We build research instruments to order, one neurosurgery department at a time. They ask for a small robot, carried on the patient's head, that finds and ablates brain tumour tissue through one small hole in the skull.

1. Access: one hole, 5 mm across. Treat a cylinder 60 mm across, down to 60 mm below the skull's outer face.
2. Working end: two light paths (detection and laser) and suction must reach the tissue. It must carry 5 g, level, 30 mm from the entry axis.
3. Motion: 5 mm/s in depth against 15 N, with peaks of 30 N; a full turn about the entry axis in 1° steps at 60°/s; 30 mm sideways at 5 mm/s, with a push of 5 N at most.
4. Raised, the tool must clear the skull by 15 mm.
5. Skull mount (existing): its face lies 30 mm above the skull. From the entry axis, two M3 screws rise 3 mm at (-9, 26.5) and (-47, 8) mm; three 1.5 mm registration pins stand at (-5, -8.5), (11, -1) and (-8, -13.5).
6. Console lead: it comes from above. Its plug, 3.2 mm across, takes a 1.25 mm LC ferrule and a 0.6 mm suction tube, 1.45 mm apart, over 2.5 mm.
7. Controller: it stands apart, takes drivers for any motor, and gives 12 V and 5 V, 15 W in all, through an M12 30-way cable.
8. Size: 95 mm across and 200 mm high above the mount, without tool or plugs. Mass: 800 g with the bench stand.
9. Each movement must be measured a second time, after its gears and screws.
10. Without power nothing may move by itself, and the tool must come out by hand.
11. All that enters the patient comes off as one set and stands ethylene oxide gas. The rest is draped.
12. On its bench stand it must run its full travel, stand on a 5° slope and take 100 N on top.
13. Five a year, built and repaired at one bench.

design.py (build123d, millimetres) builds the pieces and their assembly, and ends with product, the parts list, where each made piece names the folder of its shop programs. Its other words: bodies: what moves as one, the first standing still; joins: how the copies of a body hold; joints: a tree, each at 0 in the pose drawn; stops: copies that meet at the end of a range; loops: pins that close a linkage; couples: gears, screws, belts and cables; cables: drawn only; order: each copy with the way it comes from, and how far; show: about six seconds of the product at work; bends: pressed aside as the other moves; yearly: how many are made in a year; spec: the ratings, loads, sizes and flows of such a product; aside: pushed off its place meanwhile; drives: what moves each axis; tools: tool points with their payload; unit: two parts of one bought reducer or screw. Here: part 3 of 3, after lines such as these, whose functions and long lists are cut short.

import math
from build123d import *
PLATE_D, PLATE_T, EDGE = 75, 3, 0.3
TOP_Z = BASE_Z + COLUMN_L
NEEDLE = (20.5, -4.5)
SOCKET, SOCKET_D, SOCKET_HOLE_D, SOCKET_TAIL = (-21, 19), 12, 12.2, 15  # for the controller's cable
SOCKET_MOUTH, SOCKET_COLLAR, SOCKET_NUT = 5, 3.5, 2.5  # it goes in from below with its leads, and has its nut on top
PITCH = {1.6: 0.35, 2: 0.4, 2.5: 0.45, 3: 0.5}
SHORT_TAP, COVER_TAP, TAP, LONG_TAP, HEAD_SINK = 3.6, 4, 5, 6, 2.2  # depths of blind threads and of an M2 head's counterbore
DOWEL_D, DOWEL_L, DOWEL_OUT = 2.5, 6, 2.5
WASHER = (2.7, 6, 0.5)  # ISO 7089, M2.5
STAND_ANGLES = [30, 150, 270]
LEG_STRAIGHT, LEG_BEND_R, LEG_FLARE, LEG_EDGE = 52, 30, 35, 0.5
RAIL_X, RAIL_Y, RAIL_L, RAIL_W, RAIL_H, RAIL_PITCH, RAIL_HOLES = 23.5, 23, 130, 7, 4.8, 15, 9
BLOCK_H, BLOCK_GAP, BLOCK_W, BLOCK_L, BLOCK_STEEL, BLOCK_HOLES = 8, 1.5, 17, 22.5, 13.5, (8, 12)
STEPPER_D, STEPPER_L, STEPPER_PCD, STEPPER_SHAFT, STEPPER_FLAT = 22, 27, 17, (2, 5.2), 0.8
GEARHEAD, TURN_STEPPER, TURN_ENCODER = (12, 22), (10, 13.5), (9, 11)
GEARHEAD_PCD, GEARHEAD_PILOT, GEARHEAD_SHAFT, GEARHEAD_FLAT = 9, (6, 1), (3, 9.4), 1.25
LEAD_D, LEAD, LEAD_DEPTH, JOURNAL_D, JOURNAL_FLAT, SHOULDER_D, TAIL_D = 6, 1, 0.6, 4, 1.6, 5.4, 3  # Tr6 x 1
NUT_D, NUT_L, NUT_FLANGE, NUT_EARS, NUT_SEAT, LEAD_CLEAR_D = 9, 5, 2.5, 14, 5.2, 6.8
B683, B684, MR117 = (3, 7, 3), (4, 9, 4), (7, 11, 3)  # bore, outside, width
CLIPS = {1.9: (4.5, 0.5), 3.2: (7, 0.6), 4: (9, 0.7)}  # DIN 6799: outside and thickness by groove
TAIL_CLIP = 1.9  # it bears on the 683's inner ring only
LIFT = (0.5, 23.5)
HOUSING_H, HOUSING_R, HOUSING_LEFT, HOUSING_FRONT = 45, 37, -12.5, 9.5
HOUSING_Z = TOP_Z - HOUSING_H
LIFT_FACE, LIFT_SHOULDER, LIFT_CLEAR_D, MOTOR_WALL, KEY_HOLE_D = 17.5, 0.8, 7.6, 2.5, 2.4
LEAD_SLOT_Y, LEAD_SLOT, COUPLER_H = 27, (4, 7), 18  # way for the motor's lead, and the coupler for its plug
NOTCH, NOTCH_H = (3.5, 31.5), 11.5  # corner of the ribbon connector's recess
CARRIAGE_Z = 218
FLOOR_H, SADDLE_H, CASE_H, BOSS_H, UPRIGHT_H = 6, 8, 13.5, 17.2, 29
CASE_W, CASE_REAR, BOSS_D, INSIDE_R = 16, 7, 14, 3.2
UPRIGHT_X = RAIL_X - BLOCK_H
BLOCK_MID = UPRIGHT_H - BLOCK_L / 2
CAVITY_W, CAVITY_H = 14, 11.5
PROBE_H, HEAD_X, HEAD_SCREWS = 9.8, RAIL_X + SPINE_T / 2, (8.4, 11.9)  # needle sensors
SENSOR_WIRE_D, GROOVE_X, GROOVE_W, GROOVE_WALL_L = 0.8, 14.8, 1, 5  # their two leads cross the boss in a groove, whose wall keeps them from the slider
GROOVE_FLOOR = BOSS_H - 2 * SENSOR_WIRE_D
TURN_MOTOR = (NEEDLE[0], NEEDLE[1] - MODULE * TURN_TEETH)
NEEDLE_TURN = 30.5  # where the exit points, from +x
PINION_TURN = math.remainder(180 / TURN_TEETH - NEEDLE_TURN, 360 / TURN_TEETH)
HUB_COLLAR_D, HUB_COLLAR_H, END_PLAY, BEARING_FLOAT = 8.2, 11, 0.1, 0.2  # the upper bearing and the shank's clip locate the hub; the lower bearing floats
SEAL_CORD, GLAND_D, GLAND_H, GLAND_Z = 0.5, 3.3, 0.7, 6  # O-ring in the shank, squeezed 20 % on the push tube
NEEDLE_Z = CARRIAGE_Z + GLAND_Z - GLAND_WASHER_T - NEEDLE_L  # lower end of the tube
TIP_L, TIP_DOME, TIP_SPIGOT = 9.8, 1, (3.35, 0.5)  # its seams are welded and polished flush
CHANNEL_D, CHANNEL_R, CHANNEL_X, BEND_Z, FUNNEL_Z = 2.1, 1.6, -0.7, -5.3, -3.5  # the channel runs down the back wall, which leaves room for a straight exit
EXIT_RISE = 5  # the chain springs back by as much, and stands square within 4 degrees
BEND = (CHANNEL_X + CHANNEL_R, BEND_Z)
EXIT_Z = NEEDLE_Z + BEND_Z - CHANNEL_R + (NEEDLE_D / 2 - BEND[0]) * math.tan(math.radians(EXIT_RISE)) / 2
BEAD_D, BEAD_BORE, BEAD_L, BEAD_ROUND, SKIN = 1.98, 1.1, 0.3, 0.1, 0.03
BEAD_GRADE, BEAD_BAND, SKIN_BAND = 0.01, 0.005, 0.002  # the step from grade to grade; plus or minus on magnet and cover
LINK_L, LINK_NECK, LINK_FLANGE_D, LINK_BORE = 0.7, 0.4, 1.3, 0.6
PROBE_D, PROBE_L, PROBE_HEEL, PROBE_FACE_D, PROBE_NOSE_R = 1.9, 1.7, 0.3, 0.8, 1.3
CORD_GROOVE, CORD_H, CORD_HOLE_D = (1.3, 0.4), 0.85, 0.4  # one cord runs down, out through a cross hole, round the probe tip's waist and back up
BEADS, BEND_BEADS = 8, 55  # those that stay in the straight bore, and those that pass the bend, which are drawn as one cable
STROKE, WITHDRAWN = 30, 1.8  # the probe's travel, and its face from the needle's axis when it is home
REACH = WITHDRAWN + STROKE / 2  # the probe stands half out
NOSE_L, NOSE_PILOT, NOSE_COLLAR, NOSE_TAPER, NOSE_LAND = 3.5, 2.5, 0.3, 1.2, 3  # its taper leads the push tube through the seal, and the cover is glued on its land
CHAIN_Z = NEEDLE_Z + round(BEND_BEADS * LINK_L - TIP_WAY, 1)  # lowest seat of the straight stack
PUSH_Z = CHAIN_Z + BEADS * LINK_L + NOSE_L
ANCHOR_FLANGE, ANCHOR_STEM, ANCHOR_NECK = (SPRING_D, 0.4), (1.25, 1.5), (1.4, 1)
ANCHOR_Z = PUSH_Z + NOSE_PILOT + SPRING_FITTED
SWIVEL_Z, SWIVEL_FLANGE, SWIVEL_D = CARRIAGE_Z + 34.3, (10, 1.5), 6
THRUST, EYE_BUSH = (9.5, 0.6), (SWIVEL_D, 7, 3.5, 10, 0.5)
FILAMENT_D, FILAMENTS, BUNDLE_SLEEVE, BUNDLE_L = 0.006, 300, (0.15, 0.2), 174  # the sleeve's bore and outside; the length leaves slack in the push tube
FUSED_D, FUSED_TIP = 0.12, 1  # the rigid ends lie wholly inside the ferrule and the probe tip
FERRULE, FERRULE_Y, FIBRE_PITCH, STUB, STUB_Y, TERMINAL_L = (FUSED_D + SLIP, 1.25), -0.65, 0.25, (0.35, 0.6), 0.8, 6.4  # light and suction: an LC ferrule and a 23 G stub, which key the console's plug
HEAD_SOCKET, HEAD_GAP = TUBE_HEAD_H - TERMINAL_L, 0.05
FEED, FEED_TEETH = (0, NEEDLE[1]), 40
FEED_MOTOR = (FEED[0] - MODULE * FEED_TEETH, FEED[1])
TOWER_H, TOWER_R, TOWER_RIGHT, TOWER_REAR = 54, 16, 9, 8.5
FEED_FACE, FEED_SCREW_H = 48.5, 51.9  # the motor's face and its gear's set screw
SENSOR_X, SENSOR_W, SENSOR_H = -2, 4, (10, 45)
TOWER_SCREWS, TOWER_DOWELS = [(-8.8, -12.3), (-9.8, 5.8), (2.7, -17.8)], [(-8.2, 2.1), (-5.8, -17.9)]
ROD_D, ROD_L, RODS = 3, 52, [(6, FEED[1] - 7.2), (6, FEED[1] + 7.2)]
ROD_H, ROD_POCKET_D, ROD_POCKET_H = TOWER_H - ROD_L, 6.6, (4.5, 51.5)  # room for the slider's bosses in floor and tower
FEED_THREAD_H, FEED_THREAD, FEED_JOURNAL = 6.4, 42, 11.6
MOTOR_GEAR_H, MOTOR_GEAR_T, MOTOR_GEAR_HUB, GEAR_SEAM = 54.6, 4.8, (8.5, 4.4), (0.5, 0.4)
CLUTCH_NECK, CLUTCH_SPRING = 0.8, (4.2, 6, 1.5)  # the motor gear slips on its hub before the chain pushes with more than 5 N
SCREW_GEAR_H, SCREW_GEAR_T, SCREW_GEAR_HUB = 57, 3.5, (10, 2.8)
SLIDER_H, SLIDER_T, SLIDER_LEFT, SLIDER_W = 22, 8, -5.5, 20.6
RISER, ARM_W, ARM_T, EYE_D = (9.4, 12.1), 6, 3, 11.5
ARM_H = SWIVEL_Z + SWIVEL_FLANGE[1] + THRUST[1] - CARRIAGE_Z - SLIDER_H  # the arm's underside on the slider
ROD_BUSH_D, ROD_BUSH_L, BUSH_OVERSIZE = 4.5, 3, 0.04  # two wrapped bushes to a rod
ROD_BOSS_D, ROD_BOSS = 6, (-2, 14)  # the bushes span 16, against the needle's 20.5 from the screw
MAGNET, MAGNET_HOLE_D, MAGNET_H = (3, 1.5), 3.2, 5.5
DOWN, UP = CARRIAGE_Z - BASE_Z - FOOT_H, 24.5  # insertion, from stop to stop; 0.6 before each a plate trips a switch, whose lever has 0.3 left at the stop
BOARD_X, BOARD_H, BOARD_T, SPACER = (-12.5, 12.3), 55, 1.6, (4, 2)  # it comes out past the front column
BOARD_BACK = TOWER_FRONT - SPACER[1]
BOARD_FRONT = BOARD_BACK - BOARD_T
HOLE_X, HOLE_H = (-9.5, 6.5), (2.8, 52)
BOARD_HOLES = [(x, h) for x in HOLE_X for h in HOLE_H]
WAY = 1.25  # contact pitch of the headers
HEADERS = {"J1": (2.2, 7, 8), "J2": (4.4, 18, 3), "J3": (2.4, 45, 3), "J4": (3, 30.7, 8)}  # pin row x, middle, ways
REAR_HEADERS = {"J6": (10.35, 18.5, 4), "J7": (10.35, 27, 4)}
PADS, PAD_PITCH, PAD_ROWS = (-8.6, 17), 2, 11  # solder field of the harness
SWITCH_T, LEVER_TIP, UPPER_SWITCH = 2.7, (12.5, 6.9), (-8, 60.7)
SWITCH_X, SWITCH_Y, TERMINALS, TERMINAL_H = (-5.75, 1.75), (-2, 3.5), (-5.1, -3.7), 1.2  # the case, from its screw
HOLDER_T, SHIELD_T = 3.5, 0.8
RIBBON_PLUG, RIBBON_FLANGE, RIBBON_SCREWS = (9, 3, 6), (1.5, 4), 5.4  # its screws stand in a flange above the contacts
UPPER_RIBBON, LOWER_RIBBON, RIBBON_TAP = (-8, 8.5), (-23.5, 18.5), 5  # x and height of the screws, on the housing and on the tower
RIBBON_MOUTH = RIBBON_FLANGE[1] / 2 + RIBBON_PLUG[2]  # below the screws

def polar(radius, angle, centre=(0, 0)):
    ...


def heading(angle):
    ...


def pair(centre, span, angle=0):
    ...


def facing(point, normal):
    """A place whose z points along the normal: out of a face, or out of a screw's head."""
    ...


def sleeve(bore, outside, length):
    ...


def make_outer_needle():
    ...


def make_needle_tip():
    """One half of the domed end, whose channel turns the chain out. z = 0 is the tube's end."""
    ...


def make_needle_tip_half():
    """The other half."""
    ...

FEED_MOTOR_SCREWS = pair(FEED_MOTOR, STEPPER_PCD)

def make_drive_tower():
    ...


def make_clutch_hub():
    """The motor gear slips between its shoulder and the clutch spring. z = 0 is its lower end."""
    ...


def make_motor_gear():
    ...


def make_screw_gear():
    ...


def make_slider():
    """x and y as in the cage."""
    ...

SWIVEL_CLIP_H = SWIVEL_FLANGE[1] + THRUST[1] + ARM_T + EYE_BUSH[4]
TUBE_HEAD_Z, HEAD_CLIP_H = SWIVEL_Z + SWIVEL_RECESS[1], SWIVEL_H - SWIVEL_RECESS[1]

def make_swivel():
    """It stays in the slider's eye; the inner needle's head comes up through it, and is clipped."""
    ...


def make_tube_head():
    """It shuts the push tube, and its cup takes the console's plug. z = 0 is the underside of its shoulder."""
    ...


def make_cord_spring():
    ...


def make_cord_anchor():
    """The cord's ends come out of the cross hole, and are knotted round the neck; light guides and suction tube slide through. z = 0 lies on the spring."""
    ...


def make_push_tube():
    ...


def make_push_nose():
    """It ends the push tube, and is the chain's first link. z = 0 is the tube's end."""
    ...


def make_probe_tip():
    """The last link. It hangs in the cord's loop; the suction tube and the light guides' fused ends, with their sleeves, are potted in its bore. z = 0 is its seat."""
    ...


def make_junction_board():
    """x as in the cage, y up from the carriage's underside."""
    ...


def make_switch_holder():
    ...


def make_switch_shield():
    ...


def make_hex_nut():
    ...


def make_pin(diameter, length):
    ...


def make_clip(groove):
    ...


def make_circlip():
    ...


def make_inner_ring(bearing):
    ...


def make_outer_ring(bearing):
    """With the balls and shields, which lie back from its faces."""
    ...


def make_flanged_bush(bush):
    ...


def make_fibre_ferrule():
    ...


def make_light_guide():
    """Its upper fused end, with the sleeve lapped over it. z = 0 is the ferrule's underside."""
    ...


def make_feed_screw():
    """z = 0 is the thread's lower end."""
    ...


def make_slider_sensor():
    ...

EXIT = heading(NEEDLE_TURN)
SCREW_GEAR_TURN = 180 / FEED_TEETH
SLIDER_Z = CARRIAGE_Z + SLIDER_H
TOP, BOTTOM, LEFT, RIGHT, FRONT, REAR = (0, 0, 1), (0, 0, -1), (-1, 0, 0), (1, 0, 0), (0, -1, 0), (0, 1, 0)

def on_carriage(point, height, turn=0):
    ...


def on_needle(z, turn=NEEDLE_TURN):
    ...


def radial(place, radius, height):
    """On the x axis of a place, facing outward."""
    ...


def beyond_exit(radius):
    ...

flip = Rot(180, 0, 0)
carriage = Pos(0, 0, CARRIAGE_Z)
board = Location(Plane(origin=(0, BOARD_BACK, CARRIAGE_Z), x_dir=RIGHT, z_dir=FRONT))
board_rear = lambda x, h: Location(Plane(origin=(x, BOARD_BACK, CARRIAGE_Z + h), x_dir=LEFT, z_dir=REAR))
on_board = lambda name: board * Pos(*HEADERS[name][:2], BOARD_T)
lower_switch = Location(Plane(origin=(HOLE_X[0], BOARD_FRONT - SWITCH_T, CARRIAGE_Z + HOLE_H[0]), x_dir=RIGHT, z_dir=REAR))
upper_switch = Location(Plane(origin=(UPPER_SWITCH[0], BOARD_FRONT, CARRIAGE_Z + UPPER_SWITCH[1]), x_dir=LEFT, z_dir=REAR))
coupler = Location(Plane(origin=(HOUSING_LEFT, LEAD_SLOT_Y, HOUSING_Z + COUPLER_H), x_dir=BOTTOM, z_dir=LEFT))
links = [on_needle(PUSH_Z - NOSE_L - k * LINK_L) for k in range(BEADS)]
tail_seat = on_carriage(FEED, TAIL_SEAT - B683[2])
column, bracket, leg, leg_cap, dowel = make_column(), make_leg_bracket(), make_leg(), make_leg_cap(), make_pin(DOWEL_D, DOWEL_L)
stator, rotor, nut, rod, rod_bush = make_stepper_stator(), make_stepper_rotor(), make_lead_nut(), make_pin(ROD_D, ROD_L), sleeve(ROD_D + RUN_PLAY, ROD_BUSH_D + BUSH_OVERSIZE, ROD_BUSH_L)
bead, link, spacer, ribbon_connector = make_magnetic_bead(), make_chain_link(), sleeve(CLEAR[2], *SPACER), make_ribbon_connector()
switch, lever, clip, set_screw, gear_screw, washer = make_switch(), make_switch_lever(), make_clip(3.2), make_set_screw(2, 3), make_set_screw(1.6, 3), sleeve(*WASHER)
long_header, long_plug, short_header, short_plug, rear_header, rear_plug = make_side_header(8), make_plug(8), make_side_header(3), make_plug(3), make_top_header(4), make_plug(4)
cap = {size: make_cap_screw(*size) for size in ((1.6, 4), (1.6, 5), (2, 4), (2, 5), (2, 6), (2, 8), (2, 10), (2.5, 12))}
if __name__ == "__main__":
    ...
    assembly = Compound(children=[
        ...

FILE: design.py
        on_needle(NEEDLE_Z) * make_outer_needle(),  # Outer needle-1
        on_needle(NEEDLE_Z) * make_needle_tip(),  # Needle tip-1
        on_needle(NEEDLE_Z) * make_needle_tip_half(),  # Needle tip half-1

        carriage * make_drive_tower(),  # Drive tower-1
        *[on_carriage(p, HEAD_SINK) * flip * cap[2, 8] for p in TOWER_SCREWS],  # Tower screw
        *[on_carriage(p, FLOOR_H - DOWEL_L / 2) * dowel for p in TOWER_DOWELS],  # Dowel
        on_carriage(FEED_MOTOR, FEED_FACE) * stator,  # Stepper stator-2
        on_carriage(FEED_MOTOR, FEED_FACE, 90) * rotor,  # Stepper rotor-2
        *[on_carriage(p, FEED_FACE + MOTOR_WALL) * cap[2, 5] for p in FEED_MOTOR_SCREWS],  # Stepper screw
        on_carriage(FEED_MOTOR, MOTOR_GEAR_H + MOTOR_GEAR_T, 90) * flip * make_motor_gear(),  # Motor gear-1
        on_carriage(FEED_MOTOR, MOTOR_GEAR_H - MOTOR_GEAR_HUB[1], 90) * make_clutch_hub(),  # Clutch hub-1
        on_carriage(FEED_MOTOR, MOTOR_GEAR_H + MOTOR_GEAR_T) * sleeve(*CLUTCH_SPRING),  # Clutch spring-1
        on_carriage(FEED_MOTOR, MOTOR_GEAR_H + MOTOR_GEAR_T + CLUTCH_SPRING[2]) * washer,  # Clutch washer-1
        on_carriage(FEED_MOTOR, MOTOR_GEAR_H + MOTOR_GEAR_T + CLUTCH_SPRING[2] + WASHER[2]) * cap[2, 5],  # Clutch screw-1
        radial(on_carriage(FEED_MOTOR, FEED_SCREW_H, 90), STEPPER_FLAT + 3, 0) * set_screw,  # Set screw-2
        on_carriage(FEED, SCREW_GEAR_H + SCREW_GEAR_T, SCREW_GEAR_TURN) * flip * make_screw_gear(),  # Screw gear-1
        radial(on_carriage(FEED, SCREW_GEAR_H - SCREW_GEAR_HUB[1] / 2, SCREW_GEAR_TURN), JOURNAL_FLAT + 3, 0) * gear_screw,  # Gear set screw-3
        on_carriage(FEED, FEED_THREAD_H, SCREW_GEAR_TURN) * make_feed_screw(),  # Extension lead screw-1
        tail_seat * make_inner_ring(B683),  # Tail bearing inner ring-1
        tail_seat * make_outer_ring(B683),  # Tail bearing outer ring-1
        tail_seat * Location((0, 0, -CLIPS[TAIL_CLIP][1]), (0, 0, -90)) * make_clip(TAIL_CLIP),  # Tail clip-1
        *[on_carriage(p, ROD_H) * rod for p in RODS],  # Guide rod
        Pos(0, 0, SLIDER_Z) * make_slider(),  # Slider-1
        Location((*FEED, SLIDER_Z + SLIDER_T), (0, 0, 90)) * nut,  # Extension nut-1
        *[Pos(*p, SLIDER_Z + h) * rod_bush for h in (ROD_BOSS[0], ROD_BOSS[1] - ROD_BUSH_L) for p in RODS],  # Rod bush
        facing((SENSOR_X, FEED[1] - SLIDER_W / 2, SLIDER_Z + MAGNET_H), REAR) * make_pin(*MAGNET),  # Slider magnet-1
        Pos(*NEEDLE, SLIDER_Z + ARM_H + ARM_T) * make_flanged_bush(EYE_BUSH),  # Eye bush-1
        on_needle(SWIVEL_Z + SWIVEL_FLANGE[1]) * sleeve(SWIVEL_D + 0.1, *THRUST),  # Thrust washer-1
        on_needle(SWIVEL_Z) * make_swivel(),  # Swivel-1
        on_needle(SWIVEL_Z + SWIVEL_CLIP_H + END_PLAY, -90) * make_circlip(),  # Swivel circlip-1
        on_needle(TUBE_HEAD_Z) * make_tube_head(),  # Tube head-1
        on_needle(TUBE_HEAD_Z + HEAD_CLIP_H, 180) * clip,  # Head clip-1
        on_needle(TUBE_HEAD_Z + HEAD_SOCKET) * Pos(0, FERRULE_Y) * make_fibre_ferrule(),  # Fibre ferrule-1
        *[on_needle(TUBE_HEAD_Z + HEAD_SOCKET) * Pos(*p) * make_light_guide() for p in pair((0, FERRULE_Y), FIBRE_PITCH)],  # Light guide
        on_needle(TUBE_HEAD_Z + HEAD_SOCKET) * Pos(0, STUB_Y) * sleeve(*STUB, TERMINAL_L),  # Suction stub-1
        on_needle(PUSH_Z) * make_push_tube(),  # Push tube-1
        on_needle(PUSH_Z) * make_push_nose(),  # Push nose-1
        on_needle(PUSH_Z + NOSE_PILOT) * make_cord_spring(),  # Cord spring-1
        on_needle(ANCHOR_Z) * make_cord_anchor(),  # Cord anchor-1
        *[place * link for place in links],  # Chain link
        *[place * Pos(0, 0, -LINK_NECK) * bead for place in links],  # Magnetic bead
        on_needle(CHAIN_Z) * sleeve(BEAD_D, BEAD_D + 2 * SKIN, PUSH_Z - NOSE_TAPER - CHAIN_Z),  # Chain cover-1
        facing(beyond_exit(REACH - PROBE_L), EXIT) * make_probe_tip(),  # Probe tip-1

        board * make_junction_board(),  # Junction board-1
        *[board_rear(x, h) * spacer for x, h in BOARD_HOLES],  # Board spacer
        *[board * Pos(HOLE_X[1], h, BOARD_T) * cap[2, 6] for h in HOLE_H],  # Board screw
        *[board * Pos(HOLE_X[0], h, BOARD_T + HOLDER_T) * cap[2, 10] for h in HOLE_H],  # Holder screw
        *[on_board(name) * long_header for name in ("J1", "J4")],  # Motor header
        *[on_board(name) * Pos(-1.2, 0, 1.75) * long_plug for name in ("J1", "J4")],  # Motor plug
        coupler * long_header,  # Motor coupler-1
        coupler * Pos(-1.2, 0, 1.75) * long_plug,  # Motor plug-3
        *[on_board(name) * short_header for name in ("J2", "J3")],  # Switch header
        *[on_board(name) * Pos(-1.2, 0, 1.75) * short_plug for name in ("J2", "J3")],  # Switch plug
        *[board_rear(x, h) * rear_header for x, h, _ in REAR_HEADERS.values()],  # Sensor header
        *[board_rear(x, h) * Pos(-0.45, 0, 0.95) * Rot(0, 90, 0) * rear_plug for x, h, _ in REAR_HEADERS.values()],  # Sensor plug
        board_rear(SENSOR_X, sum(SENSOR_H) / 2) * make_slider_sensor(),  # Slider sensor-1
        board * Pos(0, 0, BOARD_T) * make_switch_holder(),  # Switch holder-1
        board * Pos(0, 0, BOARD_T + SWITCH_T) * make_switch_shield(),  # Switch shield-1
        *[place * switch for place in (lower_switch, upper_switch)],  # Limit switch
        *[place * lever for place in (lower_switch, upper_switch)],  # Switch lever
        upper_switch * Pos(0, 0, SWITCH_T) * cap[2, 8],  # Switch screw-1
        board * Pos(*UPPER_SWITCH, BOARD_T + HOLDER_T) * make_hex_nut(),  # Switch nut-1
    ])


# ---------------------------------------------------------------- product


def copies(name, *numbers):
    """copies("Leg", 3) gives Leg-1 to Leg-3, copies("Dowel", 3, 4) Dowel-3 and Dowel-4."""
    return [f"{name}-{k}" for k in range(numbers[0] if len(numbers) > 1 else 1, numbers[-1] + 1)]


def made(name, material, finish, **more):
    return {name: {"folder": name.lower().replace(" ", "_"), "material": material, "finish": finish, **more}}


def bought(what, material, finish, grams, threads=(), **more):
    return {"bought": what, "material": material, "finish": finish, "grams": grams, **({"threads": list(threads)} if threads else {}), **more}


def thread(size, start, end, male=False, pitch=None):
    return {"male": male, "d": size, "pitch": pitch or PITCH[size], "from": list(start), "to": list(end)}


def put(names, way=None, travel=15):
    return {"put": [names] if isinstance(names, str) else names, **({"from": list(way), "travel": travel} if way else {})}


def bearing(name, k):
    return [f"{name} bearing inner ring-{k}", f"{name} bearing outer ring-{k}"]


def wire(d, colour, *points, body="carriage"):
    """A lead through points on one body; the first and last are (point, direction)."""
    (start, leave), *middle, (end, arrive) = points
    path = [start, *middle, end]
    ways = [leave, *[tuple((Vector(b) - Vector(a)).normalized()) for a, b in zip(path, path[2:])], arrive]
    return {"d": d, "finish": f"{colour} plastic", "through": [[body, list(p), list(way)] for p, way in zip(path, ways)]}


def contact(name, way):
    """Where that wire leaves a plug on the board's front."""
    x, h, ways = HEADERS[name]
    return (x - 5.4, BOARD_FRONT - 1.75, CARRIAGE_Z + h + WAY * (way - (ways - 1) / 2)), LEFT


def sensor_wire(name, layer, *onward):
    """From that plug on the board's rear along the carriage's groove, and on to its sensor."""
    x, h, _ = REAR_HEADERS[name]
    z, mouth = CARRIAGE_Z + GROOVE_FLOOR + (layer + 0.5) * SENSOR_WIRE_D, GROOVE_WALL_L / 2 + 2 * GROOVE_W
    groove = [(GROOVE_X, NEEDLE[1] + y, z) for y in (-mouth, 0, mouth)]
    cable = wire(SENSOR_WIRE_D, "black", ((x + 0.45, BOARD_BACK + 5.15, CARRIAGE_Z + h), REAR), *groove, *onward)
    cable["through"][1:1 + len(groove)] = [["carriage", list(p), list(REAR)] for p in groove]
    return cable


def spread(point, k, radius, plane="xy"):
    """Wire k of eight in a round bundle."""
    u, v = polar(radius, 45 * k)
    return tuple(Vector(point) + Vector({"xy": (u, v, 0), "yz": (0, u, v), "xz": (u, 0, v)}[plane]))


def through_bend(d, finish, starts, end, out=0.0, side=0.0):
    """A strand of the inner needle, from its starts (out, side, z) round the bend to the probe; it lies so far off the chain's middle, toward the exit and across."""
    def point(body, x, y, z, angle=0):
        shift, way = polar(out, angle) if body != "inner needle" else (0, 0), polar(1, angle - 90)
        return [body, [*polar(y, NEEDLE_TURN + 90, polar(x + shift[0], NEEDLE_TURN, NEEDLE)), z + shift[1]], [*polar(way[0], NEEDLE_TURN), way[1]]]

    channel = [(0, TIP_SPIGOT[1], 0), (CHANNEL_X, FUNNEL_Z, 0), *[(*polar(CHANNEL_R, 180 + angle, BEND), angle) for angle in (0, 45, 90 + EXIT_RISE)]]
    return {"d": d, "finish": finish, "through": [*[point("inner needle", *start) for start in starts], *[point("outer needle", x, side, NEEDLE_Z + z, angle) for x, z, angle in channel], point("probe", end, side, EXIT_Z, 90)]}


def strand(d, finish, terminal, out, side):
    """From its terminal in the tube head to the probe's face; it lies slack in the push tube."""
    return through_bend(d, finish, [(*terminal, TUBE_HEAD_Z + HEAD_SOCKET), (out, side, ANCHOR_Z + 10), (out, side, CHAIN_Z)], REACH, out, side)


def ribbon_strand(side):
    """It hangs behind the carriage's way, and loops up to the tower; at the lowest place its 142 mm turn on a radius of 6, clear of the base plate."""
    x, y = UPPER_RIBBON[0] + side, NOTCH[1] + RIBBON_PLUG[1] / 2
    points = [("frame", (x, y, HOUSING_Z + UPPER_RIBBON[1] - RIBBON_MOUTH), BOTTOM), ("frame", (x - 2, y, 205), BOTTOM), ("frame", (x - 8, 22, 181 - 0.7 * side), (-0.5, -0.85, -0.1)),
              ("carriage", (LOWER_RIBBON[0] + side, TOWER_REAR + RIBBON_PLUG[1] / 2, CARRIAGE_Z + LOWER_RIBBON[1] - RIBBON_MOUTH), TOP)]
    return {"d": 0.8, "finish": "#b4b4b0 plastic", "through": [[body, list(p), list(way)] for body, p, way in points]}


# Supply: the controller, in a cabinet of its own, feeds the 30-way socket: 22 ways go on to the ribbon, 8 to the insertion motor's coupler. Every lead is wired on the bench, and plugged in the cage.
#   Its medical supply floats, so that no earth reaches the patient through frame or needle. Its two-channel stop button cuts the 12 V of all three drivers and the laser.
#   12 V, 1.2 A, fused at 1.6 A: three chopper drivers. Insertion, 0.25 A a phase: socket, coupler. Extension, 0.25 A: harness, ribbon, pads J5, header J1. Rotation, 0.1 A: the same, header J4.
#   5 V, 0.1 A, fused at 0.25 A: the motors' encoders, in the motors' own leads; Hall probe (J6), read head (J7) and slider sensor (J8); limit switches (J2 and J3 lower, J3 upper), closed until pressed.
#   The lead screws lock themselves, so there are no brakes, and a motor has current only while it steps, one at a time: 2.3 W in a 22 mm stepper, 1.3 W in the small one, which warms the carriage by 15 K at most.
#   Without power, a finger on the tower's gears draws the probe home, and a screwdriver through the top plate lifts the needle.
#   The console's lead for light and suction comes down through the top plate, and plugs into the tube head's cup; like the controller, it is left out.
SLEEVE = (2, -31, 290)
ENCODER_TOP = (*TURN_MOTOR, CARRIAGE_Z + CASE_H + GEARHEAD[1] + TURN_STEPPER[1] + TURN_ENCODER[1])
FEED_MOTOR_REAR = (*FEED_MOTOR, CARRIAGE_Z + FEED_FACE - STEPPER_L)
SOCKET_END = (*SOCKET, TOP_Z - SOCKET_TAIL)
COUPLER = (HOUSING_LEFT - 1.75, LEAD_SLOT_Y, HOUSING_Z + COUPLER_H)
LOWER_TERMINALS = [(HOLE_X[0] + x, BOARD_FRONT - SWITCH_T / 2, CARRIAGE_Z + HOLE_H[0] - SWITCH_Y[0] + TERMINAL_H) for x in TERMINALS]
UPPER_TERMINALS = [(UPPER_SWITCH[0] - x, BOARD_FRONT + SWITCH_T / 2, CARRIAGE_Z + UPPER_SWITCH[1] + SWITCH_Y[0] - TERMINAL_H) for x in TERMINALS]
CABLES = [
    # Inner needle: 55 links and their magnets in the cover, which runs on to the probe tip and is glued to it; they are no cable
    through_bend(BEAD_D + 2 * SKIN, "chrome", [(0, 0, CHAIN_Z)], REACH - PROBE_L + PROBE_HEEL),
    # Inside it the two falls of the aramid cord, 35 N each, the two light guides in their sleeves and the suction tube
    *[through_bend(0.15, "yellow plastic", [(out, 0, z) for z in (ANCHOR_Z + ANCHOR_FLANGE[1] + ANCHOR_NECK[1] / 2, CHAIN_Z)], REACH - PROBE_L + CORD_H, out) for out in (-0.2, 0.2)],
    *[strand(BUNDLE_SLEEVE[1], "clear", terminal, *lie) for terminal, lie in zip(pair((0, FERRULE_Y), FIBRE_PITCH), pair((0, -0.17), BUNDLE_SLEEVE[1]))],
    strand(0.3, "white plastic", (0, STUB_Y), 0, 0.14),
    # Insertion motor to its plug, coupler to the socket (8 cores), and socket to the ribbon (22 cores)
    wire(1.5, "black", ((-9.4, LEAD_SLOT_Y, 304), LEFT), (-14.6, LEAD_SLOT_Y, 301.5), (-15, LEAD_SLOT_Y, 294), ((*COUPLER[:2], COUPLER[2] + 5.4), BOTTOM), body="frame"),
    wire(1.5, "black", ((*COUPLER[:2], COUPLER[2] - 1.05), BOTTOM), (-18.5, 26, 275.5), (-22, 24, 281), ((SOCKET[0], SOCKET[1] + 2.5, SOCKET_END[2]), TOP), body="frame"),
    wire(3, "black", ((UPPER_RIBBON[0] - RIBBON_PLUG[0] / 2, NOTCH[1] + 1.5, HOUSING_Z + 3.5), LEFT), (-22, 26, 267), (-26.5, 15.5, 275), ((SOCKET[0] - 1, SOCKET[1] - 1.5, SOCKET_END[2]), (0.2, 0.1, 1)), body="frame"),
    # The ribbon's loop: 22 ways, 0.25 thick, drawn as seven round strands
    *[ribbon_strand(0.8 * k) for k in range(-3, 4)],
    # Ribbon to the solder field: the twisted pair of each row is drawn as one wire
    *[wire(0.8, colour, ((PADS[0] + PAD_PITCH / 2, BOARD_FRONT, CARRIAGE_Z + PADS[1] + PAD_PITCH * k), (-0.3, -1, 0)), (-11.5, -27, 235.5 + 1.6 * k), (-20, -26.5, 235 + 0.7 * k), (-26.5, -22 - 0.8 * (k % 2), 232.5 + 0.5 * k),
           (-26.5 + 0.8 * (k % 2), -12, 230 + 0.5 * k), (-18 + 0.8 * (k % 2), -1, 229 + 0.5 * k), (-15.4 + 0.8 * (k % 2), 6.5, 229 + 0.5 * k),
           ((LOWER_RIBBON[0] + RIBBON_PLUG[0] / 2, TOWER_REAR + 1.4 + 0.8 * (k % 2), 229 + 0.5 * k), LEFT))
      for k, colour in enumerate(("white", "orange", "red", "yellow", "blue", "grey", "brown", "#4a3a8c", "blue", "green", "black"))],
    # Extension motor and its encoder
    *[wire(1, "#c0281e", contact("J1", k), (-6.3, -28.2, 222.5 + 1.15 * k), (-10.5, -30, 225.5 + 0.9 * k), spread((-19, -27, 230.5), k, 1.4, "yz"), spread((-23.5, -20, 230), k, 1.4, "xz"), spread((-22, -10, 231.5), k, 1.4, "xz"),
           (spread(FEED_MOTOR_REAR, k, 2), TOP)) for k in range(8)],
    # Rotation motor and its encoder: red leads, spliced in a sleeve to the motor's own; their arch stands free in front of the switch holder, and the top plate bows it down in the last 8 mm of travel
    *[wire(1, "#c0281e", contact("J4", k), spread((-4.5, -30, 254 + 0.4 * k), k, 1.2), spread((-4.5, -30.5, 263), k, 1.3), (-8 + 1.35 * k, -32.3 + k % 2, 276), (-7 + 0.9 * k, -31.6 - 0.8 * (k % 2), 287 - 0.4 * k),
           (spread((SLEEVE[0] - 2, *SLEEVE[1:]), k, 1.3, "yz"), RIGHT)) for k in range(8)],
    wire(4, "black", ((SLEEVE[0] - 2, *SLEEVE[1:]), RIGHT), ((SLEEVE[0] + 3, *SLEEVE[1:]), RIGHT)),
    *[wire(0.9, colour, (spread((SLEEVE[0] + 3, *SLEEVE[1:]), k, 1.3, "yz"), RIGHT), spread((10.3, -25.3, 288), k, 1.2, "xz"), spread((16.5, -18.5, 283), k, 1, "yz"), (spread(ENCODER_TOP, k, 1), (0.3, 0.1, -1)))
      for k, colour in enumerate(("blue", "yellow", "#c0281e", "orange", "black", "green", "white", "black"))],
    # Limit switches
    wire(1, "#c0281e", contact("J3", 1), (-3, -31, 262.5), (5, -32.5, 259.5), (16, -33.5, 262), (22.5, -32.5, 271), (19.5, -33, 281), (11, -30, 283.5), (5.5, -26, 279), (0.5, -23, 274.6), (UPPER_TERMINALS[0], (-0.5, 0, 0.5))),
    wire(0.7, "black", contact("J3", 0), (-3, -30, 259), (1.5, -31.5, 250), (-3, -31.5, 240), (-12, -30, 235), (-20, -29, 241), (-16, -27, 255), (-14.5, -23.5, 266), (-12.5, -21.2, 273.8), (-6.5, -20.8, 274), (UPPER_TERMINALS[1], (0.3, -0.6, 0.7))),
    wire(0.7, "black", contact("J3", 2), (-3, -30.5, 264), (7, -32.5, 264.5), (15, -32.5, 257), (11.5, -32, 247), (1.5, -31, 235.5), (-7, -29, 233.5), (-13, -26, 231.5), (LOWER_TERMINALS[1], BOTTOM)),
    wire(0.7, "black", contact("J2", 0), (0, -30.5, 233), (8, -32.5, 229), (18, -33.5, 230.5), (24, -32.5, 238), (19, -33, 244.5), (11.5, -32, 247.5), (5, -31, 243), (-4, -31, 235), (-14, -27.5, 231.5), (LOWER_TERMINALS[0], BOTTOM)),
    # Needle sensors, four cores each; they are drawn back until no slack is left beside the slider, and bedded in the groove with neutral silicone
    sensor_wire("J6", 0, (15.5, 9, 233.5), (18.5, 12, 230.5), ((NEEDLE[0], CASE_REAR + 1.2, CARRIAGE_Z + PROBE_H), FRONT)),
    sensor_wire("J7", 1, (17.5, 6, 235.5), (23.5, 12.5, 233), ((HEAD_X, 14, CARRIAGE_Z + 6.5), BOTTOM)),
]

ALUMINIUM, STEPPER, GEARMOTOR = "aluminium 6061-T6", "stepper motor 22 x 27 with encoder and slotted rear shaft, 12 V, 0.25 A, 18 ohm, 22 mN m", "stepper gearmotor 10 mm with planetary gearbox 12 mm 64:1 and encoder, 12 V, 0.1 A, 65 ohm, output shaft on ball bearings for 12 N radial at the pinion"
GUIDE, SWITCH = "profile rail and carriage miniature 7, standard, 130 long, 0.98 kN", "ultra-miniature limit switch with leaf lever, 1.5 mm to trip and 0.9 beyond, 30 V 0.5 A"
LIFT_SET, FEED_SET, CONNECTOR = "lead screw Tr6 x 1 x 133, end machined to order, with flanged nut", "lead screw Tr6 x 1 x 60, ends machined to order, with flanged nut", "circular panel socket M12, 30 way, 0.5 A, rear mounting, with leads and nut"
NUT_THREADS = [thread(2, (*p, 0), (*p, NUT_FLANGE)) for p in pair((0, 0), NUT_EARS)]
LINKS, MAGNETS = copies("Chain link", BEADS), copies("Magnetic bead", BEADS)
COVERED = "Rail screw-7"  # the block is slid off it for the key
HEADER_KINDS = [(kind, k) for kind in ("Motor", "Switch", "Sensor") for k in (1, 2)]

product = {
    "name": "Keyhole neurosurgical robot",
    "yearly": 5,
    # The two needles come out as one set, with shank, seal and head, and are sterilised by gas; the rest is draped.
    "pieces": {
        **made("Base plate", ALUMINIUM, "aluminium"),
        **made("Top plate", ALUMINIUM, "aluminium"),
        **made("Column", "stainless steel 303", "stainless steel"),
        **made("Mounting ring", ALUMINIUM, "#1c2f7a anodised aluminium"),
        **made("Leg bracket", "PLA", "white plastic"),
        **made("Leg", "structural steel S355", "#22402a paint"),
        **made("Rail spine", ALUMINIUM, "aluminium"),
        **made("Rail foot", "acetal (POM)", "white plastic"),
        **made("Upper housing", ALUMINIUM, "aluminium"),
        **made("Bearing retainer", "stainless steel 304", "stainless steel"),
        **made("Coupling", "stainless steel 303", "stainless steel"),
        **made("Carriage", ALUMINIUM, "aluminium"),
        **made("Gear cover", ALUMINIUM, "aluminium"),
        **made("Rotation pinion", "stainless steel 303", "stainless steel"),
        **made("Needle gear", "brass C360", "brass"),
        **made("Needle hub", "stainless steel 316", "stainless steel"),
        **made("Needle shank", "stainless steel 316", "stainless steel"),
        **made("Gland washer", "acetal (POM)", "white plastic"),
        **made("Outer needle", "stainless steel 316", "stainless steel"),
        **made("Needle tip", "stainless steel 316", "stainless steel"),
        **made("Needle tip half", "stainless steel 316", "stainless steel"),
        **made("Drive tower", ALUMINIUM, "aluminium"),
        **made("Motor gear", "aluminium 7075-T6", "aluminium"),
        **made("Clutch hub", "stainless steel 303", "stainless steel"),
        **made("Screw gear", "stainless steel 303", "stainless steel"),
        **made("Slider", ALUMINIUM, "aluminium"),
        **made("Swivel", "stainless steel 316", "stainless steel"),
        **made("Tube head", "stainless steel 316", "stainless steel"),
        **made("Cord spring", "stainless steel 304", "stainless steel"),
        **made("Cord anchor", "stainless steel 316", "stainless steel"),
        **made("Push tube", "stainless steel 316", "stainless steel"),
        **made("Push nose", "stainless steel 430", "stainless steel"),
        **made("Chain link", "stainless steel 430", "stainless steel"),
        **made("Probe tip", "stainless steel 430", "stainless steel"),
        **made("Junction board", "FR4", "#1f6b45 plastic"),
        **made("Switch holder", "PLA", "#c0281e plastic"),
        **made("Switch shield", "PLA", "#c0281e plastic"),

        "Stepper stator": bought(STEPPER, "steel", "steel", 38, [thread(2, (*p, 0), (*p, -3)) for p in pair((0, 0), STEPPER_PCD)]),
        "Stepper rotor": bought(STEPPER, "steel", "steel", 7),
        "Gearhead": bought(GEARMOTOR, "steel", "nickel", 13, [thread(1.6, (*p, 0), (*p, 3)) for p in pair((0, 0), GEARHEAD_PCD, 45)]),
        "Gearhead shaft": bought(GEARMOTOR, "steel", "steel", 1),
        "Rotation stepper": bought(GEARMOTOR, "steel", "black paint", 5.5),
        "Rotation encoder": bought(GEARMOTOR, "aluminium", "aluminium", 1.5),
        "Insertion lead screw": bought(LIFT_SET, "stainless steel 304", "blackened steel", 23),
        "Insertion nut": bought(LIFT_SET, "phosphor bronze", "bronze", 3.6, NUT_THREADS),
        "Extension lead screw": bought(FEED_SET, "stainless steel 304", "blackened steel", 9),
        "Extension nut": bought(FEED_SET, "phosphor bronze", "bronze", 3.6, NUT_THREADS),
        "Rail": bought(GUIDE, "stainless steel 420", "blackened steel", 29),
        "Rail block": bought(GUIDE, "stainless steel 420", "dark grey steel", 9, [thread(2, (x, y, BLOCK_H), (x, y, BLOCK_H - 2.5)) for x, _ in pair((0, 0), BLOCK_HOLES[0]) for y, _ in pair((0, 0), BLOCK_HOLES[1])]),
        "Rail block caps": bought(GUIDE, "acetal (POM)", "black plastic", 1),
        "Screw bearing inner ring": {"bought": "BEARING 684"},
        "Screw bearing outer ring": {"bought": "BEARING 684"},
        "Tail bearing inner ring": {"bought": "BEARING 683"},
        "Tail bearing outer ring": {"bought": "BEARING 683"},
        "Hub bearing inner ring": bought("ball bearing MR117 ZZ 7 x 11 x 3", "stainless steel 420", "steel", 0.28),
        "Hub bearing outer ring": bought("ball bearing MR117 ZZ 7 x 11 x 3", "stainless steel 420", "steel", 0.55),
        "Hub bush": bought("flanged plain bush 5 x 7 x 3.5, flange 11, plastic", "acetal (POM)", "#e6e6b4 plastic", 0.15),
        "Eye bush": bought("flanged plain bush 6 x 7 x 3.5, flange 10, plastic", "acetal (POM)", "#e6e6b4 plastic", 0.1),
        "Thrust washer": bought("thrust washer 6 x 9.5 x 0.6, plastic", "acetal (POM)", "dark grey plastic", 0.04),
        "Rod bush": bought("wrapped plain bush 3 x 4.5 x 3, ISO 3547, steel lined with PTFE", "steel", "steel", 0.2),
        "Guide rod": bought("hardened and ground shaft 3 h6 x 52", "stainless steel 420", "ground steel", 2.8),
        "Seal": {"bought": "ORING 2.5x0.5", "material": "silicone", "finish": "red rubber"},
        "Magnetic bead": bought(f"ring magnet {BEAD_D} x {BEAD_BORE} x {BEAD_L}, ground, outside and bore +-{BEAD_BAND} over the plating, outside in grades of {BEAD_GRADE}, edges rounded, magnetised along, neodymium", "neodymium", "nickel", 0.005),
        "Chain cover": bought(f"medical polyurethane tube, bore {BEAD_D}, wall {SKIN} +-{SKIN_BAND} with its slippery hydrophilic coat", "TPU", "clear", 0.002),
        "Fibre ferrule": bought(f"LC fibre ferrule 1.25 x 6.4, twin bore {FERRULE[0]:g} with a rear pocket, zirconia", "ceramic", "white plastic", 0.045),
        "Light guide": bought(f"leached glass fibre bundle {FUSED_D} x {BUNDLE_L}, {FILAMENTS} loose filaments of {FILAMENT_D * 1000:g} micron, NA 0.5, ends fused over {TERMINAL_L} and {FUSED_TIP}, "
                              f"dry-lubricated in a medical polyurethane sleeve {BUNDLE_SLEEVE[0]} x {BUNDLE_SLEEVE[1]}", "glass", "clear", 0.0002),  # the mass is that of its upper end
        "Suction stub": bought("blunt cannula 23 G, 0.6 x 6.4", "stainless steel 304", "stainless steel", 0.01),
        "Swivel circlip": bought("shaft circlip DIN 471 6 x 0.7, groove 5.7 x 0.8", "spring steel", "blackened steel", 0.143, flexible=True),
        "Slider magnet": {"bought": "MAGNET 3x1.5"},
        "Clutch spring": bought("wave spring 4.2 x 6, 4.5 N at a height of 1.5", "spring steel", "steel", 0.1),
        "Code ring": bought("ring magnet 12 x 7 x 2, magnetised across, neodymium", "neodymium", "nickel", 1.11),
        "Hall probe": bought("two-channel Hall angle sensor, M3 barrel, 5 V 10 mA", "brass", "nickel", 0.3, [thread(3, (0, 0, 0), (0, 0, -4.8), male=True)]),
        "Magnetic scale": bought("two-track magnetic scale tape 2.8 x 108", "ferrite tape", "black plastic", 0.7),
        "Read head": bought("two-channel magnetic encoder read head, 5 V 20 mA", "pbt", "black plastic", 0.6),
        "Slider sensor": bought("two-channel linear Hall position sensor, 30 mm, 5 V 15 mA", "pbt", "black plastic", 1.5),
        "Limit switch": bought(SWITCH, "pbt", "black plastic", 0.3),
        "Switch lever": bought(SWITCH, "stainless spring steel 301", "stainless steel", 0.06, flexible=True),
        "Panel socket": bought(CONNECTOR, "brass", "dark grey steel", 9, [thread(SOCKET_D, (0, 0, PLATE_T + SOCKET_MOUTH), (0, 0, 0), male=True, pitch=1)]),
        "Socket nut": bought(CONNECTOR + ": nut", "brass", "dark grey steel", 1.2, [thread(SOCKET_D, (0, 0, 0), (0, 0, SOCKET_NUT), pitch=1)]),
        "Ribbon connector": bought("flat cable connector, 22 way, 0.3 mm, 0.3 A, with screw flange and wire leads", "pbt", "black plastic", 0.3),
        "Motor coupler": bought("wire-to-wire connector housing, 1.25 mm, 8 way, 1 A", "PA6", "white plastic", 0.24),
        **{f"{kind} {part}": bought(f"wire-to-board connector {part}, 1.25 mm, {ways} way, 1 A", "PA6", "white plastic", round(0.03 * ways, 2))
           for kind, ways in (("Motor", 8), ("Switch", 3), ("Sensor", 4)) for part in ("header", "plug")},

        "Board spacer": bought("round spacer M2 x 2, bore 2.2, outside 4, nylon", "PA6", "white plastic", 0.02),
        "Leg cap": bought("rubber end cap for 5 mm rod", "rubber", "black rubber", 0.45),
        **{name: {"bought": standard, "finish": "stainless steel"} for name, standard in {
            "Column screw": "ISO10642 M3x10", "Housing screw": "ISO10642 M2.5x8", "Spine screw": "ISO10642 M2x8", "Cover screw": "ISO10642 M2x5",
            "Bracket screw": "ISO4762 M2.5x12", "Holder screw": "ISO4762 M2x10", "Nut screw": "ISO4762 M2x8", "Tower screw": "ISO4762 M2x8", "Board screw": "ISO4762 M2x6",
            "Rail screw": "ISO4762 M2x5", "Stepper screw": "ISO4762 M2x5", "Retainer screw": "ISO4762 M2x5", "Block screw": "ISO4762 M2x4",
            "Connector screw": "ISO4762 M1.6x4", "Read head screw": "ISO4762 M1.6x5", "Gearhead screw": "ISO4762 M1.6x4", "Switch screw": "ISO4762 M2x8", "Switch nut": "ISO4032 M2",
            "Set screw": "ISO4026 M2x3", "Coupling set screw": "ISO4026 M2x2.5", "Gear set screw": "ISO4026 M1.6x3", "Dowel": "ISO2338 2.5x6", "Stop pin": "ISO2338 3x16", "Bracket washer": "ISO7089 M2.5",
            "Clutch washer": "ISO7089 M2.5", "Clutch screw": "ISO4762 M2x5"}.items()},
        **{name: {"bought": f"DIN6799 {groove}", "finish": "blackened steel"} for name, groove in (("Tail clip", TAIL_CLIP), ("Screw clip", 3.2), ("Head clip", 3.2), ("Clip", 4))},
    },
    "bodies": {
        "frame": ["Base plate-1"],
        "insertion screw": ["Insertion lead screw-1", "Coupling-1", "Set screw-1", "Coupling set screw-1", "Stepper rotor-1", "Screw clip-1", *copies("Screw bearing inner ring", 2)],
        "carriage": ["Carriage-1", "Rail block-1", "Rail block caps-1", *copies("Block screw", 4), "Stop pin-1", "Insertion nut-1", *copies("Nut screw", 2), "Read head-1", *copies("Read head screw", 2),
                     "Gearhead-1", "Rotation stepper-1", "Rotation encoder-1", *copies("Gearhead screw", 2), "Hall probe-1", *copies("Hub bearing outer ring", 2), "Gear cover-1", *copies("Cover screw", 3),
                     "Hub bush-1", "Drive tower-1", *copies("Tower screw", 3), *copies("Dowel", 3, 4), "Stepper stator-2", *copies("Stepper screw", 3, 4), "Screw bearing outer ring-3",
                     "Tail bearing outer ring-1", *copies("Guide rod", 2), "Ribbon connector-2", *copies("Connector screw", 3, 4), "Junction board-1", *copies("Board spacer", 4), *copies("Board screw", 2),
                     *copies("Holder screw", 2), *[f"{kind} {part}-{k}" for kind, k in HEADER_KINDS for part in ("header", "plug")], "Slider sensor-1", "Switch holder-1", "Switch shield-1",
                     *copies("Limit switch", 2), *copies("Switch lever", 2), "Switch screw-1", "Switch nut-1"],
        "rotation pinion": ["Gearhead shaft-1", "Rotation pinion-1", "Gear set screw-1"],
        "outer needle": ["Needle hub-1", "Needle gear-1", "Gear set screw-2", "Code ring-1", *copies("Hub bearing inner ring", 2), "Clip-1", "Needle shank-1", "Seal-1", "Gland washer-1",
                         "Outer needle-1", "Needle tip-1", "Needle tip half-1"],
        "extension rotor": ["Stepper rotor-2", "Clutch hub-1", "Set screw-2", "Motor gear-1", "Clutch spring-1", "Clutch washer-1", "Clutch screw-1"],
        "extension screw": ["Extension lead screw-1", "Screw gear-1", "Gear set screw-3", "Screw bearing inner ring-3", "Tail bearing inner ring-1", "Tail clip-1"],
        "slider": ["Slider-1", "Extension nut-1", *copies("Nut screw", 3, 4), *copies("Rod bush", 4), "Slider magnet-1", "Eye bush-1"],
        "inner needle": ["Swivel-1", "Thrust washer-1", "Swivel circlip-1", "Tube head-1", "Head clip-1", "Fibre ferrule-1", *copies("Light guide", 2), "Suction stub-1", "Cord spring-1", "Cord anchor-1", "Push tube-1", "Push nose-1",
                         *LINKS, *MAGNETS, "Chain cover-1"],
        "probe": ["Probe tip-1"],
    },
    # Set screws, nut screws and the Hall probe go in with thread locker; the clutch's screw gets it once it is set.
    "joins": [
        ["Needle tip half-1", "Needle tip-1", "weld"], ["Needle tip-1", "Outer needle-1", "weld"], ["Needle tip half-1", "Outer needle-1", "weld"], ["Tube head-1", "Push tube-1", "weld"],  # by laser, all round
        ["Outer needle-1", "Needle shank-1", "glue"], ["Push nose-1", "Push tube-1", "glue"],  # medical epoxy, since seal and magnets lie near: 75 and 15 mm2, for 20 N
        *[[a, b, "glue"] for a, b in zip(MAGNETS, LINKS)],
        *[[a, b, "magnet"] for a, b in zip(MAGNETS, ["Push nose-1", *LINKS])],  # each draws the link above it onto its own; the cord presses them together as well
        ["Cord anchor-1", "Cord spring-1", "tie"],  # the cord ties it to the probe tip, which draws it down on its spring
        ["Chain cover-1", "Push nose-1", "glue"], ["Fibre ferrule-1", "Tube head-1", "glue"], ["Suction stub-1", "Tube head-1", "glue"],
        *[[name, "Fibre ferrule-1", "glue"] for name in copies("Light guide", 2)],  # optical epoxy; the ends are polished flush
        ["Motor coupler-1", "Upper housing-1", "glue"], ["Motor plug-3", "Motor coupler-1", "press"],
        ["Code ring-1", "Needle hub-1", "glue"], ["Slider magnet-1", "Slider-1", "glue"], ["Magnetic scale-1", "Rail spine-1", "glue"],
        *[[f"Leg-{k}", f"Leg bracket-{k}", "glue"] for k in (1, 2, 3)],
        *[[f"Leg cap-{k}", f"Leg-{k}", "press"] for k in (1, 2, 3)],
        ["Hub bush-1", "Carriage-1", "press"], ["Eye bush-1", "Slider-1", "press"],  # sold oversize for an H7 bore; a clip lies over each flange
        *[[name, "Slider-1", "press"] for name in copies("Rod bush", 4)],
        *[[name, "Carriage-1", "press"] for name in [*copies("Guide rod", 2), *copies("Dowel", 3, 4), "Stop pin-1"]],
        *[[name, "Upper housing-1", "press"] for name in copies("Dowel", 2)],
        *[[f"{kind} header-{k}", "Junction board-1", "solder"] for kind, k in HEADER_KINDS],
        *[[f"{kind} plug-{k}", f"{kind} header-{k}", "press"] for kind, k in HEADER_KINDS],  # a plug is held by its friction lock and pulls out by hand
        ["Slider sensor-1", "Junction board-1", "solder"],
        # The motor gear is only clamped: the clutch's screw presses it on the hub's shoulder through the spring, so that it slips at 3.9 mN m
    ],
    "joints": [
        {"name": "insertion", "type": "slide", "on": "frame", "moves": "carriage", "at": [UPRIGHT_X, RAIL_Y, CARRIAGE_Z + BLOCK_MID], "axis": BOTTOM, "range": [-UP, DOWN]},
        {"name": "rotation", "type": "hinge", "on": "carriage", "moves": "outer needle", "at": [*NEEDLE, CARRIAGE_Z + CAVITY_H], "axis": TOP, "range": [-180, 180]},
        # The controller sinks and turns the needle only while the probe is home. The probe has no slide: the channel and the chain behind it guide it
        {"name": "probe", "type": "slide", "on": "outer needle", "moves": "probe", "at": beyond_exit(REACH), "axis": EXIT, "range": [-STROKE / 2, STROKE / 2]},
        # The chain is round, so the push tube needs no key; the seal drags it round with the outer needle
        {"name": "push", "type": "slide", "on": "outer needle", "moves": "inner needle", "at": [*NEEDLE, CARRIAGE_Z + GLAND_Z], "axis": BOTTOM, "range": [-STROKE / 2, STROKE / 2]},
        {"name": "extension", "type": "slide", "on": "carriage", "moves": "slider", "at": [*RODS[0], SLIDER_Z], "axis": BOTTOM, "range": [-STROKE / 2, STROKE / 2]},
        {"name": "insertion screw", "type": "hinge", "on": "frame", "moves": "insertion screw", "at": [*LIFT, HOUSING_Z], "axis": TOP},
        {"name": "rotation pinion", "type": "hinge", "on": "carriage", "moves": "rotation pinion", "at": [*TURN_MOTOR, CARRIAGE_Z + CASE_H], "axis": TOP},
        {"name": "extension screw", "type": "hinge", "on": "carriage", "moves": "extension screw", "at": [*FEED, CARRIAGE_Z + TOWER_H], "axis": TOP},
        {"name": "extension rotor", "type": "hinge", "on": "carriage", "moves": "extension rotor", "at": [*FEED_MOTOR, CARRIAGE_Z + FEED_FACE], "axis": TOP},
    ],
    "stops": [{"joint": "insertion", "at": DOWN, "between": ["Carriage-1", "Rail foot-1"]}, {"joint": "insertion", "at": -UP, "between": ["Stop pin-1", "Bearing retainer-1"]}],
    "loops": [{"between": ["inner needle", "slider"], "at": [*NEEDLE, SLIDER_Z + ARM_H], "axis": TOP}],
    "couples": [
        {"follows": "insertion screw", "drive": "insertion", "ratio": 360 / LEAD, "between": ["Insertion lead screw-1", "Insertion nut-1"], "unit": True},
        {"follows": "rotation pinion", "drive": "rotation", "ratio": -1, "between": ["Rotation pinion-1", "Needle gear-1"]},
        {"follows": "probe", "drive": "push", "ratio": 1, "cable": True},  # the links push it out, and the cord pulls it back
        {"follows": "extension screw", "drive": "extension", "ratio": 360 / LEAD, "between": ["Extension lead screw-1", "Extension nut-1"], "unit": True},
        {"follows": "extension rotor", "drive": "extension screw", "ratio": -1, "between": ["Motor gear-1", "Screw gear-1"]},
    ],
    "bends": [["Switch lever-1", "Base plate-1"], ["Switch lever-2", "Top plate-1"]],
    # The 22 mm steppers give 12 mN m at 300 rpm and 22 at rest; Tr6 x 1 passes 27 % of that, for 20 and 37 N. The slider loses a third on its rods, and its driver and slip clutch hold it to 5 N at the chain.
    # The 10 mm stepper gives 1.2 mN m running and 1.6 at rest, its gearhead 64 x 70 %.
    "drives": [
        {"joint": "insertion", "by": ["Stepper stator-1", "Stepper rotor-1"], "rated": 15, "peak": 30, "speed": 5},
        {"joint": "rotation", "by": ["Gearhead-1", "Gearhead shaft-1"], "rated": 0.05, "peak": 0.07, "speed": 60},
        {"joint": "extension", "by": ["Stepper stator-2", "Stepper rotor-2"], "rated": 5, "peak": 5, "speed": 5},
    ],
    "tools": [{"on": "Probe tip-1", "at": beyond_exit(REACH), "payload_kg": 0.005}],
    "cables": CABLES,
    "order": [
        {"group": "spindle", "steps": [
            put("Needle hub-1"), put("Code ring-1", BOTTOM), put("Needle gear-1", BOTTOM), put("Gear set screw-2", EXIT, 6), put(bearing("Hub", 1), TOP), put(bearing("Hub", 2), BOTTOM)]},
        {"group": "slider", "steps": [
            put("Slider-1"), put(copies("Rod bush", 2), BOTTOM, 6), put([*copies("Rod bush", 3, 4), "Eye bush-1"], TOP, 10), put("Slider magnet-1", FRONT, 4),
            put(["Extension lead screw-1", "Extension nut-1"], TOP, 45), put(copies("Nut screw", 3, 4), BOTTOM, 35), put("Thrust washer-1", BOTTOM, 5), put("Swivel-1", BOTTOM, 10), put("Swivel circlip-1", TOP, 4)]},
        {"group": "tower", "steps": [
            put("Drive tower-1"), put(["Stepper stator-2", "Stepper rotor-2"], BOTTOM, 60), put(copies("Stepper screw", 3, 4), TOP), put("Clutch hub-1", TOP), put("Set screw-2", REAR),
            put("Motor gear-1", TOP), put("Clutch spring-1", TOP), put("Clutch washer-1", TOP), put("Clutch screw-1", TOP)]},
        {"group": "carriage", "steps": [
            put("Carriage-1"), put([*copies("Dowel", 3, 4), *copies("Guide rod", 2), "Stop pin-1", "Hub bush-1"], TOP),
            put(["Gearhead-1", "Gearhead shaft-1", "Rotation stepper-1", "Rotation encoder-1"], TOP, 30), put(copies("Gearhead screw", 2), BOTTOM, 20),
            put("@spindle", BOTTOM, 25), put("Rotation pinion-1", BOTTOM), put("Gear set screw-1", heading(PINION_TURN), 10), put("Gear cover-1", BOTTOM), put(copies("Cover screw", 3), BOTTOM),
            put(["Hall probe-1", "Read head-1"], REAR, 20), put(copies("Read head screw", 2), REAR, 20),
            put("@slider", TOP, 55), put(bearing("Tail", 1), BOTTOM, 8), {"put": ["Tail clip-1"], "path": [[0, 5, 0], [0, 0, -6]]},
            put("@tower", TOP, 65), put(copies("Tower screw", 3), BOTTOM), put(bearing("Screw", 3), TOP), put("Screw gear-1", TOP), put("Gear set screw-3", heading(SCREW_GEAR_TURN), 10)]},
        {"group": "guide", "steps": [
            put("Rail spine-1"), put("Magnetic scale-1", FRONT, 5), put(["Rail-1", "Rail block-1", "Rail block caps-1"], LEFT), put([name for name in copies("Rail screw", RAIL_HOLES) if name != COVERED], LEFT),
            {**put(COVERED, LEFT), "aside": {"Rail block-1": [0, 0, -BLOCK_L], "Rail block caps-1": [0, 0, -BLOCK_L]}}]},
        {"group": "insertion motor", "steps": [put(["Stepper stator-1", "Stepper rotor-1"]), put("Coupling-1", BOTTOM, 8), put("Set screw-1", LEFT)]},
        {"group": "insertion screw", "steps": [
            put(["Insertion lead screw-1", "Insertion nut-1"]), put("Bearing retainer-1", TOP), put(bearing("Screw", 1), TOP), put(bearing("Screw", 2), TOP), put("Screw clip-1", RIGHT, 8)]},
        {"group": "insertion drive", "steps": [
            put("Upper housing-1"), put(copies("Dowel", 2), TOP, 8), put("Motor coupler-1", LEFT, 5),
            put("@insertion screw", BOTTOM), put(copies("Retainer screw", 2), BOTTOM, 10), put("@insertion motor", TOP, 40), put(copies("Stepper screw", 2), BOTTOM, 25), put("Coupling set screw-1", LEFT), put("Motor plug-3", TOP, 5)]},
        {"group": "mechanism", "steps": [
            put("@carriage"), put("@guide", RIGHT, 20), put(copies("Block screw", 4), LEFT, 25), put("@insertion drive", TOP, 160), put(copies("Nut screw", 2), BOTTOM), put(copies("Spine screw", 2), RIGHT)]},
        *[{"group": f"leg {k}", "steps": [put(f"Leg bracket-{k}"), put(f"Leg-{k}", BOTTOM), put(f"Leg cap-{k}", (*polar(math.tan(math.radians(LEG_FLARE)), angle), -1), 10)]} for k, angle in enumerate(STAND_ANGLES, 1)],
        {"group": "board", "steps": [
            put("Junction board-1"), put([*copies("Motor header", 2), *copies("Switch header", 2)], FRONT, 5), put([*copies("Sensor header", 2), "Slider sensor-1"], REAR, 5), put(copies("Sensor plug", 2), REAR, 5)]},
        {"group": "holder", "steps": [put("Switch holder-1"), put(["Limit switch-2", "Switch lever-2"], REAR, 5), put("Switch screw-1", REAR, 10), put("Switch nut-1", FRONT, 4)]},
        {"group": "needle tip", "steps": [put("Needle tip-1"), put("Needle tip half-1", heading(NEEDLE_TURN - 90), 3)]},
        {"group": "outer needle", "steps": [put("Outer needle-1"), put("@needle tip", BOTTOM, 3)]},
        {"group": "push tube", "steps": [put("Push tube-1"), put("Tube head-1", TOP, 5)]},
        {"group": "light guides", "steps": [put("Fibre ferrule-1"), *[put(name, BOTTOM, 8) for name in copies("Light guide", 2)]]},
        {"group": "inner needle", "steps": [
            put(LINKS[-1]), put(MAGNETS[-1], TOP, 3), *[put(name, TOP, 3) for link_and_magnet in zip(LINKS[-2::-1], MAGNETS[-2::-1]) for name in link_and_magnet],
            put("Push nose-1", TOP, 3), put("Cord spring-1", TOP, 3), put("Cord anchor-1", TOP, 5), put("@push tube", TOP, 14),
            put("@light guides", TOP, 8), put("Suction stub-1", TOP, 8), put("Chain cover-1", BOTTOM, 10)]},
        {"group": "needles", "steps": [
            put("Needle shank-1"), put("Seal-1", BOTTOM, 8), put("Gland washer-1", BOTTOM, 8), put("@outer needle", BOTTOM, 8), put("@inner needle", TOP, 110)]},
        # Cage and stand
        put("Base plate-1"), put("Rail foot-1", TOP, 6), put("@mechanism", TOP), put(copies("Column", 3), TOP, 175), put(copies("Column screw", 3), BOTTOM),
        put("Top plate-1", TOP, 10), put([*copies("Column screw", 4, 6), *copies("Housing screw", 3)], TOP), put("Panel socket-1", BOTTOM, 10), put("Socket nut-1", TOP, 7),
        put("Mounting ring-1", BOTTOM), *[put(f"@leg {k}", BOTTOM, 40) for k in (1, 2, 3)], put(copies("Bracket washer", 3), BOTTOM), put(copies("Bracket screw", 3), BOTTOM),
        # Board, switches and needles go into the closed cage, and are changed the same way
        put(copies("Board spacer", 4), FRONT, 5), put("@board", FRONT, 20), put(copies("Board screw", 2), FRONT), put([*copies("Motor plug", 2), *copies("Switch plug", 2)], LEFT, 5),
        put(["Limit switch-1", "Switch lever-1"], FRONT, 6), put("Switch shield-1", FRONT, 6), put("@holder", FRONT), put(copies("Holder screw", 2), FRONT),
        put(copies("Ribbon connector", 2), REAR, 8), put(copies("Connector screw", 4), REAR),
        put("@needles", BOTTOM, 130), put(["Clip-1", "Head clip-1"], RIGHT),  # only head and shank, which stay outside the patient, touch the drive
        put("Probe tip-1", EXIT, 5),  # it is looped on the cord beforehand, and leads the chain down the bore and round the bend
    ],
    "show": [
        {"move": {"extension": -STROKE / 2}, "seconds": 0.6}, {"move": {"insertion": 60}, "seconds": 1.4},
        {"move": {"extension": STROKE / 2}, "seconds": 0.8}, {"move": {"extension": -STROKE / 2}, "seconds": 0.6}, {"move": {"rotation": -180}, "seconds": 0.8},
        {"move": {"extension": STROKE / 2}, "seconds": 0.8}, {"move": {"extension": -STROKE / 2}, "seconds": 0.6},
        {"move": {"rotation": 0, "insertion": 0}, "seconds": 1.2}, {"move": {"extension": 0}, "seconds": 0.5},
    ],
    "spec": {"grams": 700, "volts": 12, "watts": 15,
             "mates": [["Base plate-1", "M3"]],
             "loads": [{"on": "Needle tip-1", "newtons": 15, "way": TOP}, {"on": "Top plate-1", "newtons": 100, "way": BOTTOM}]},
}
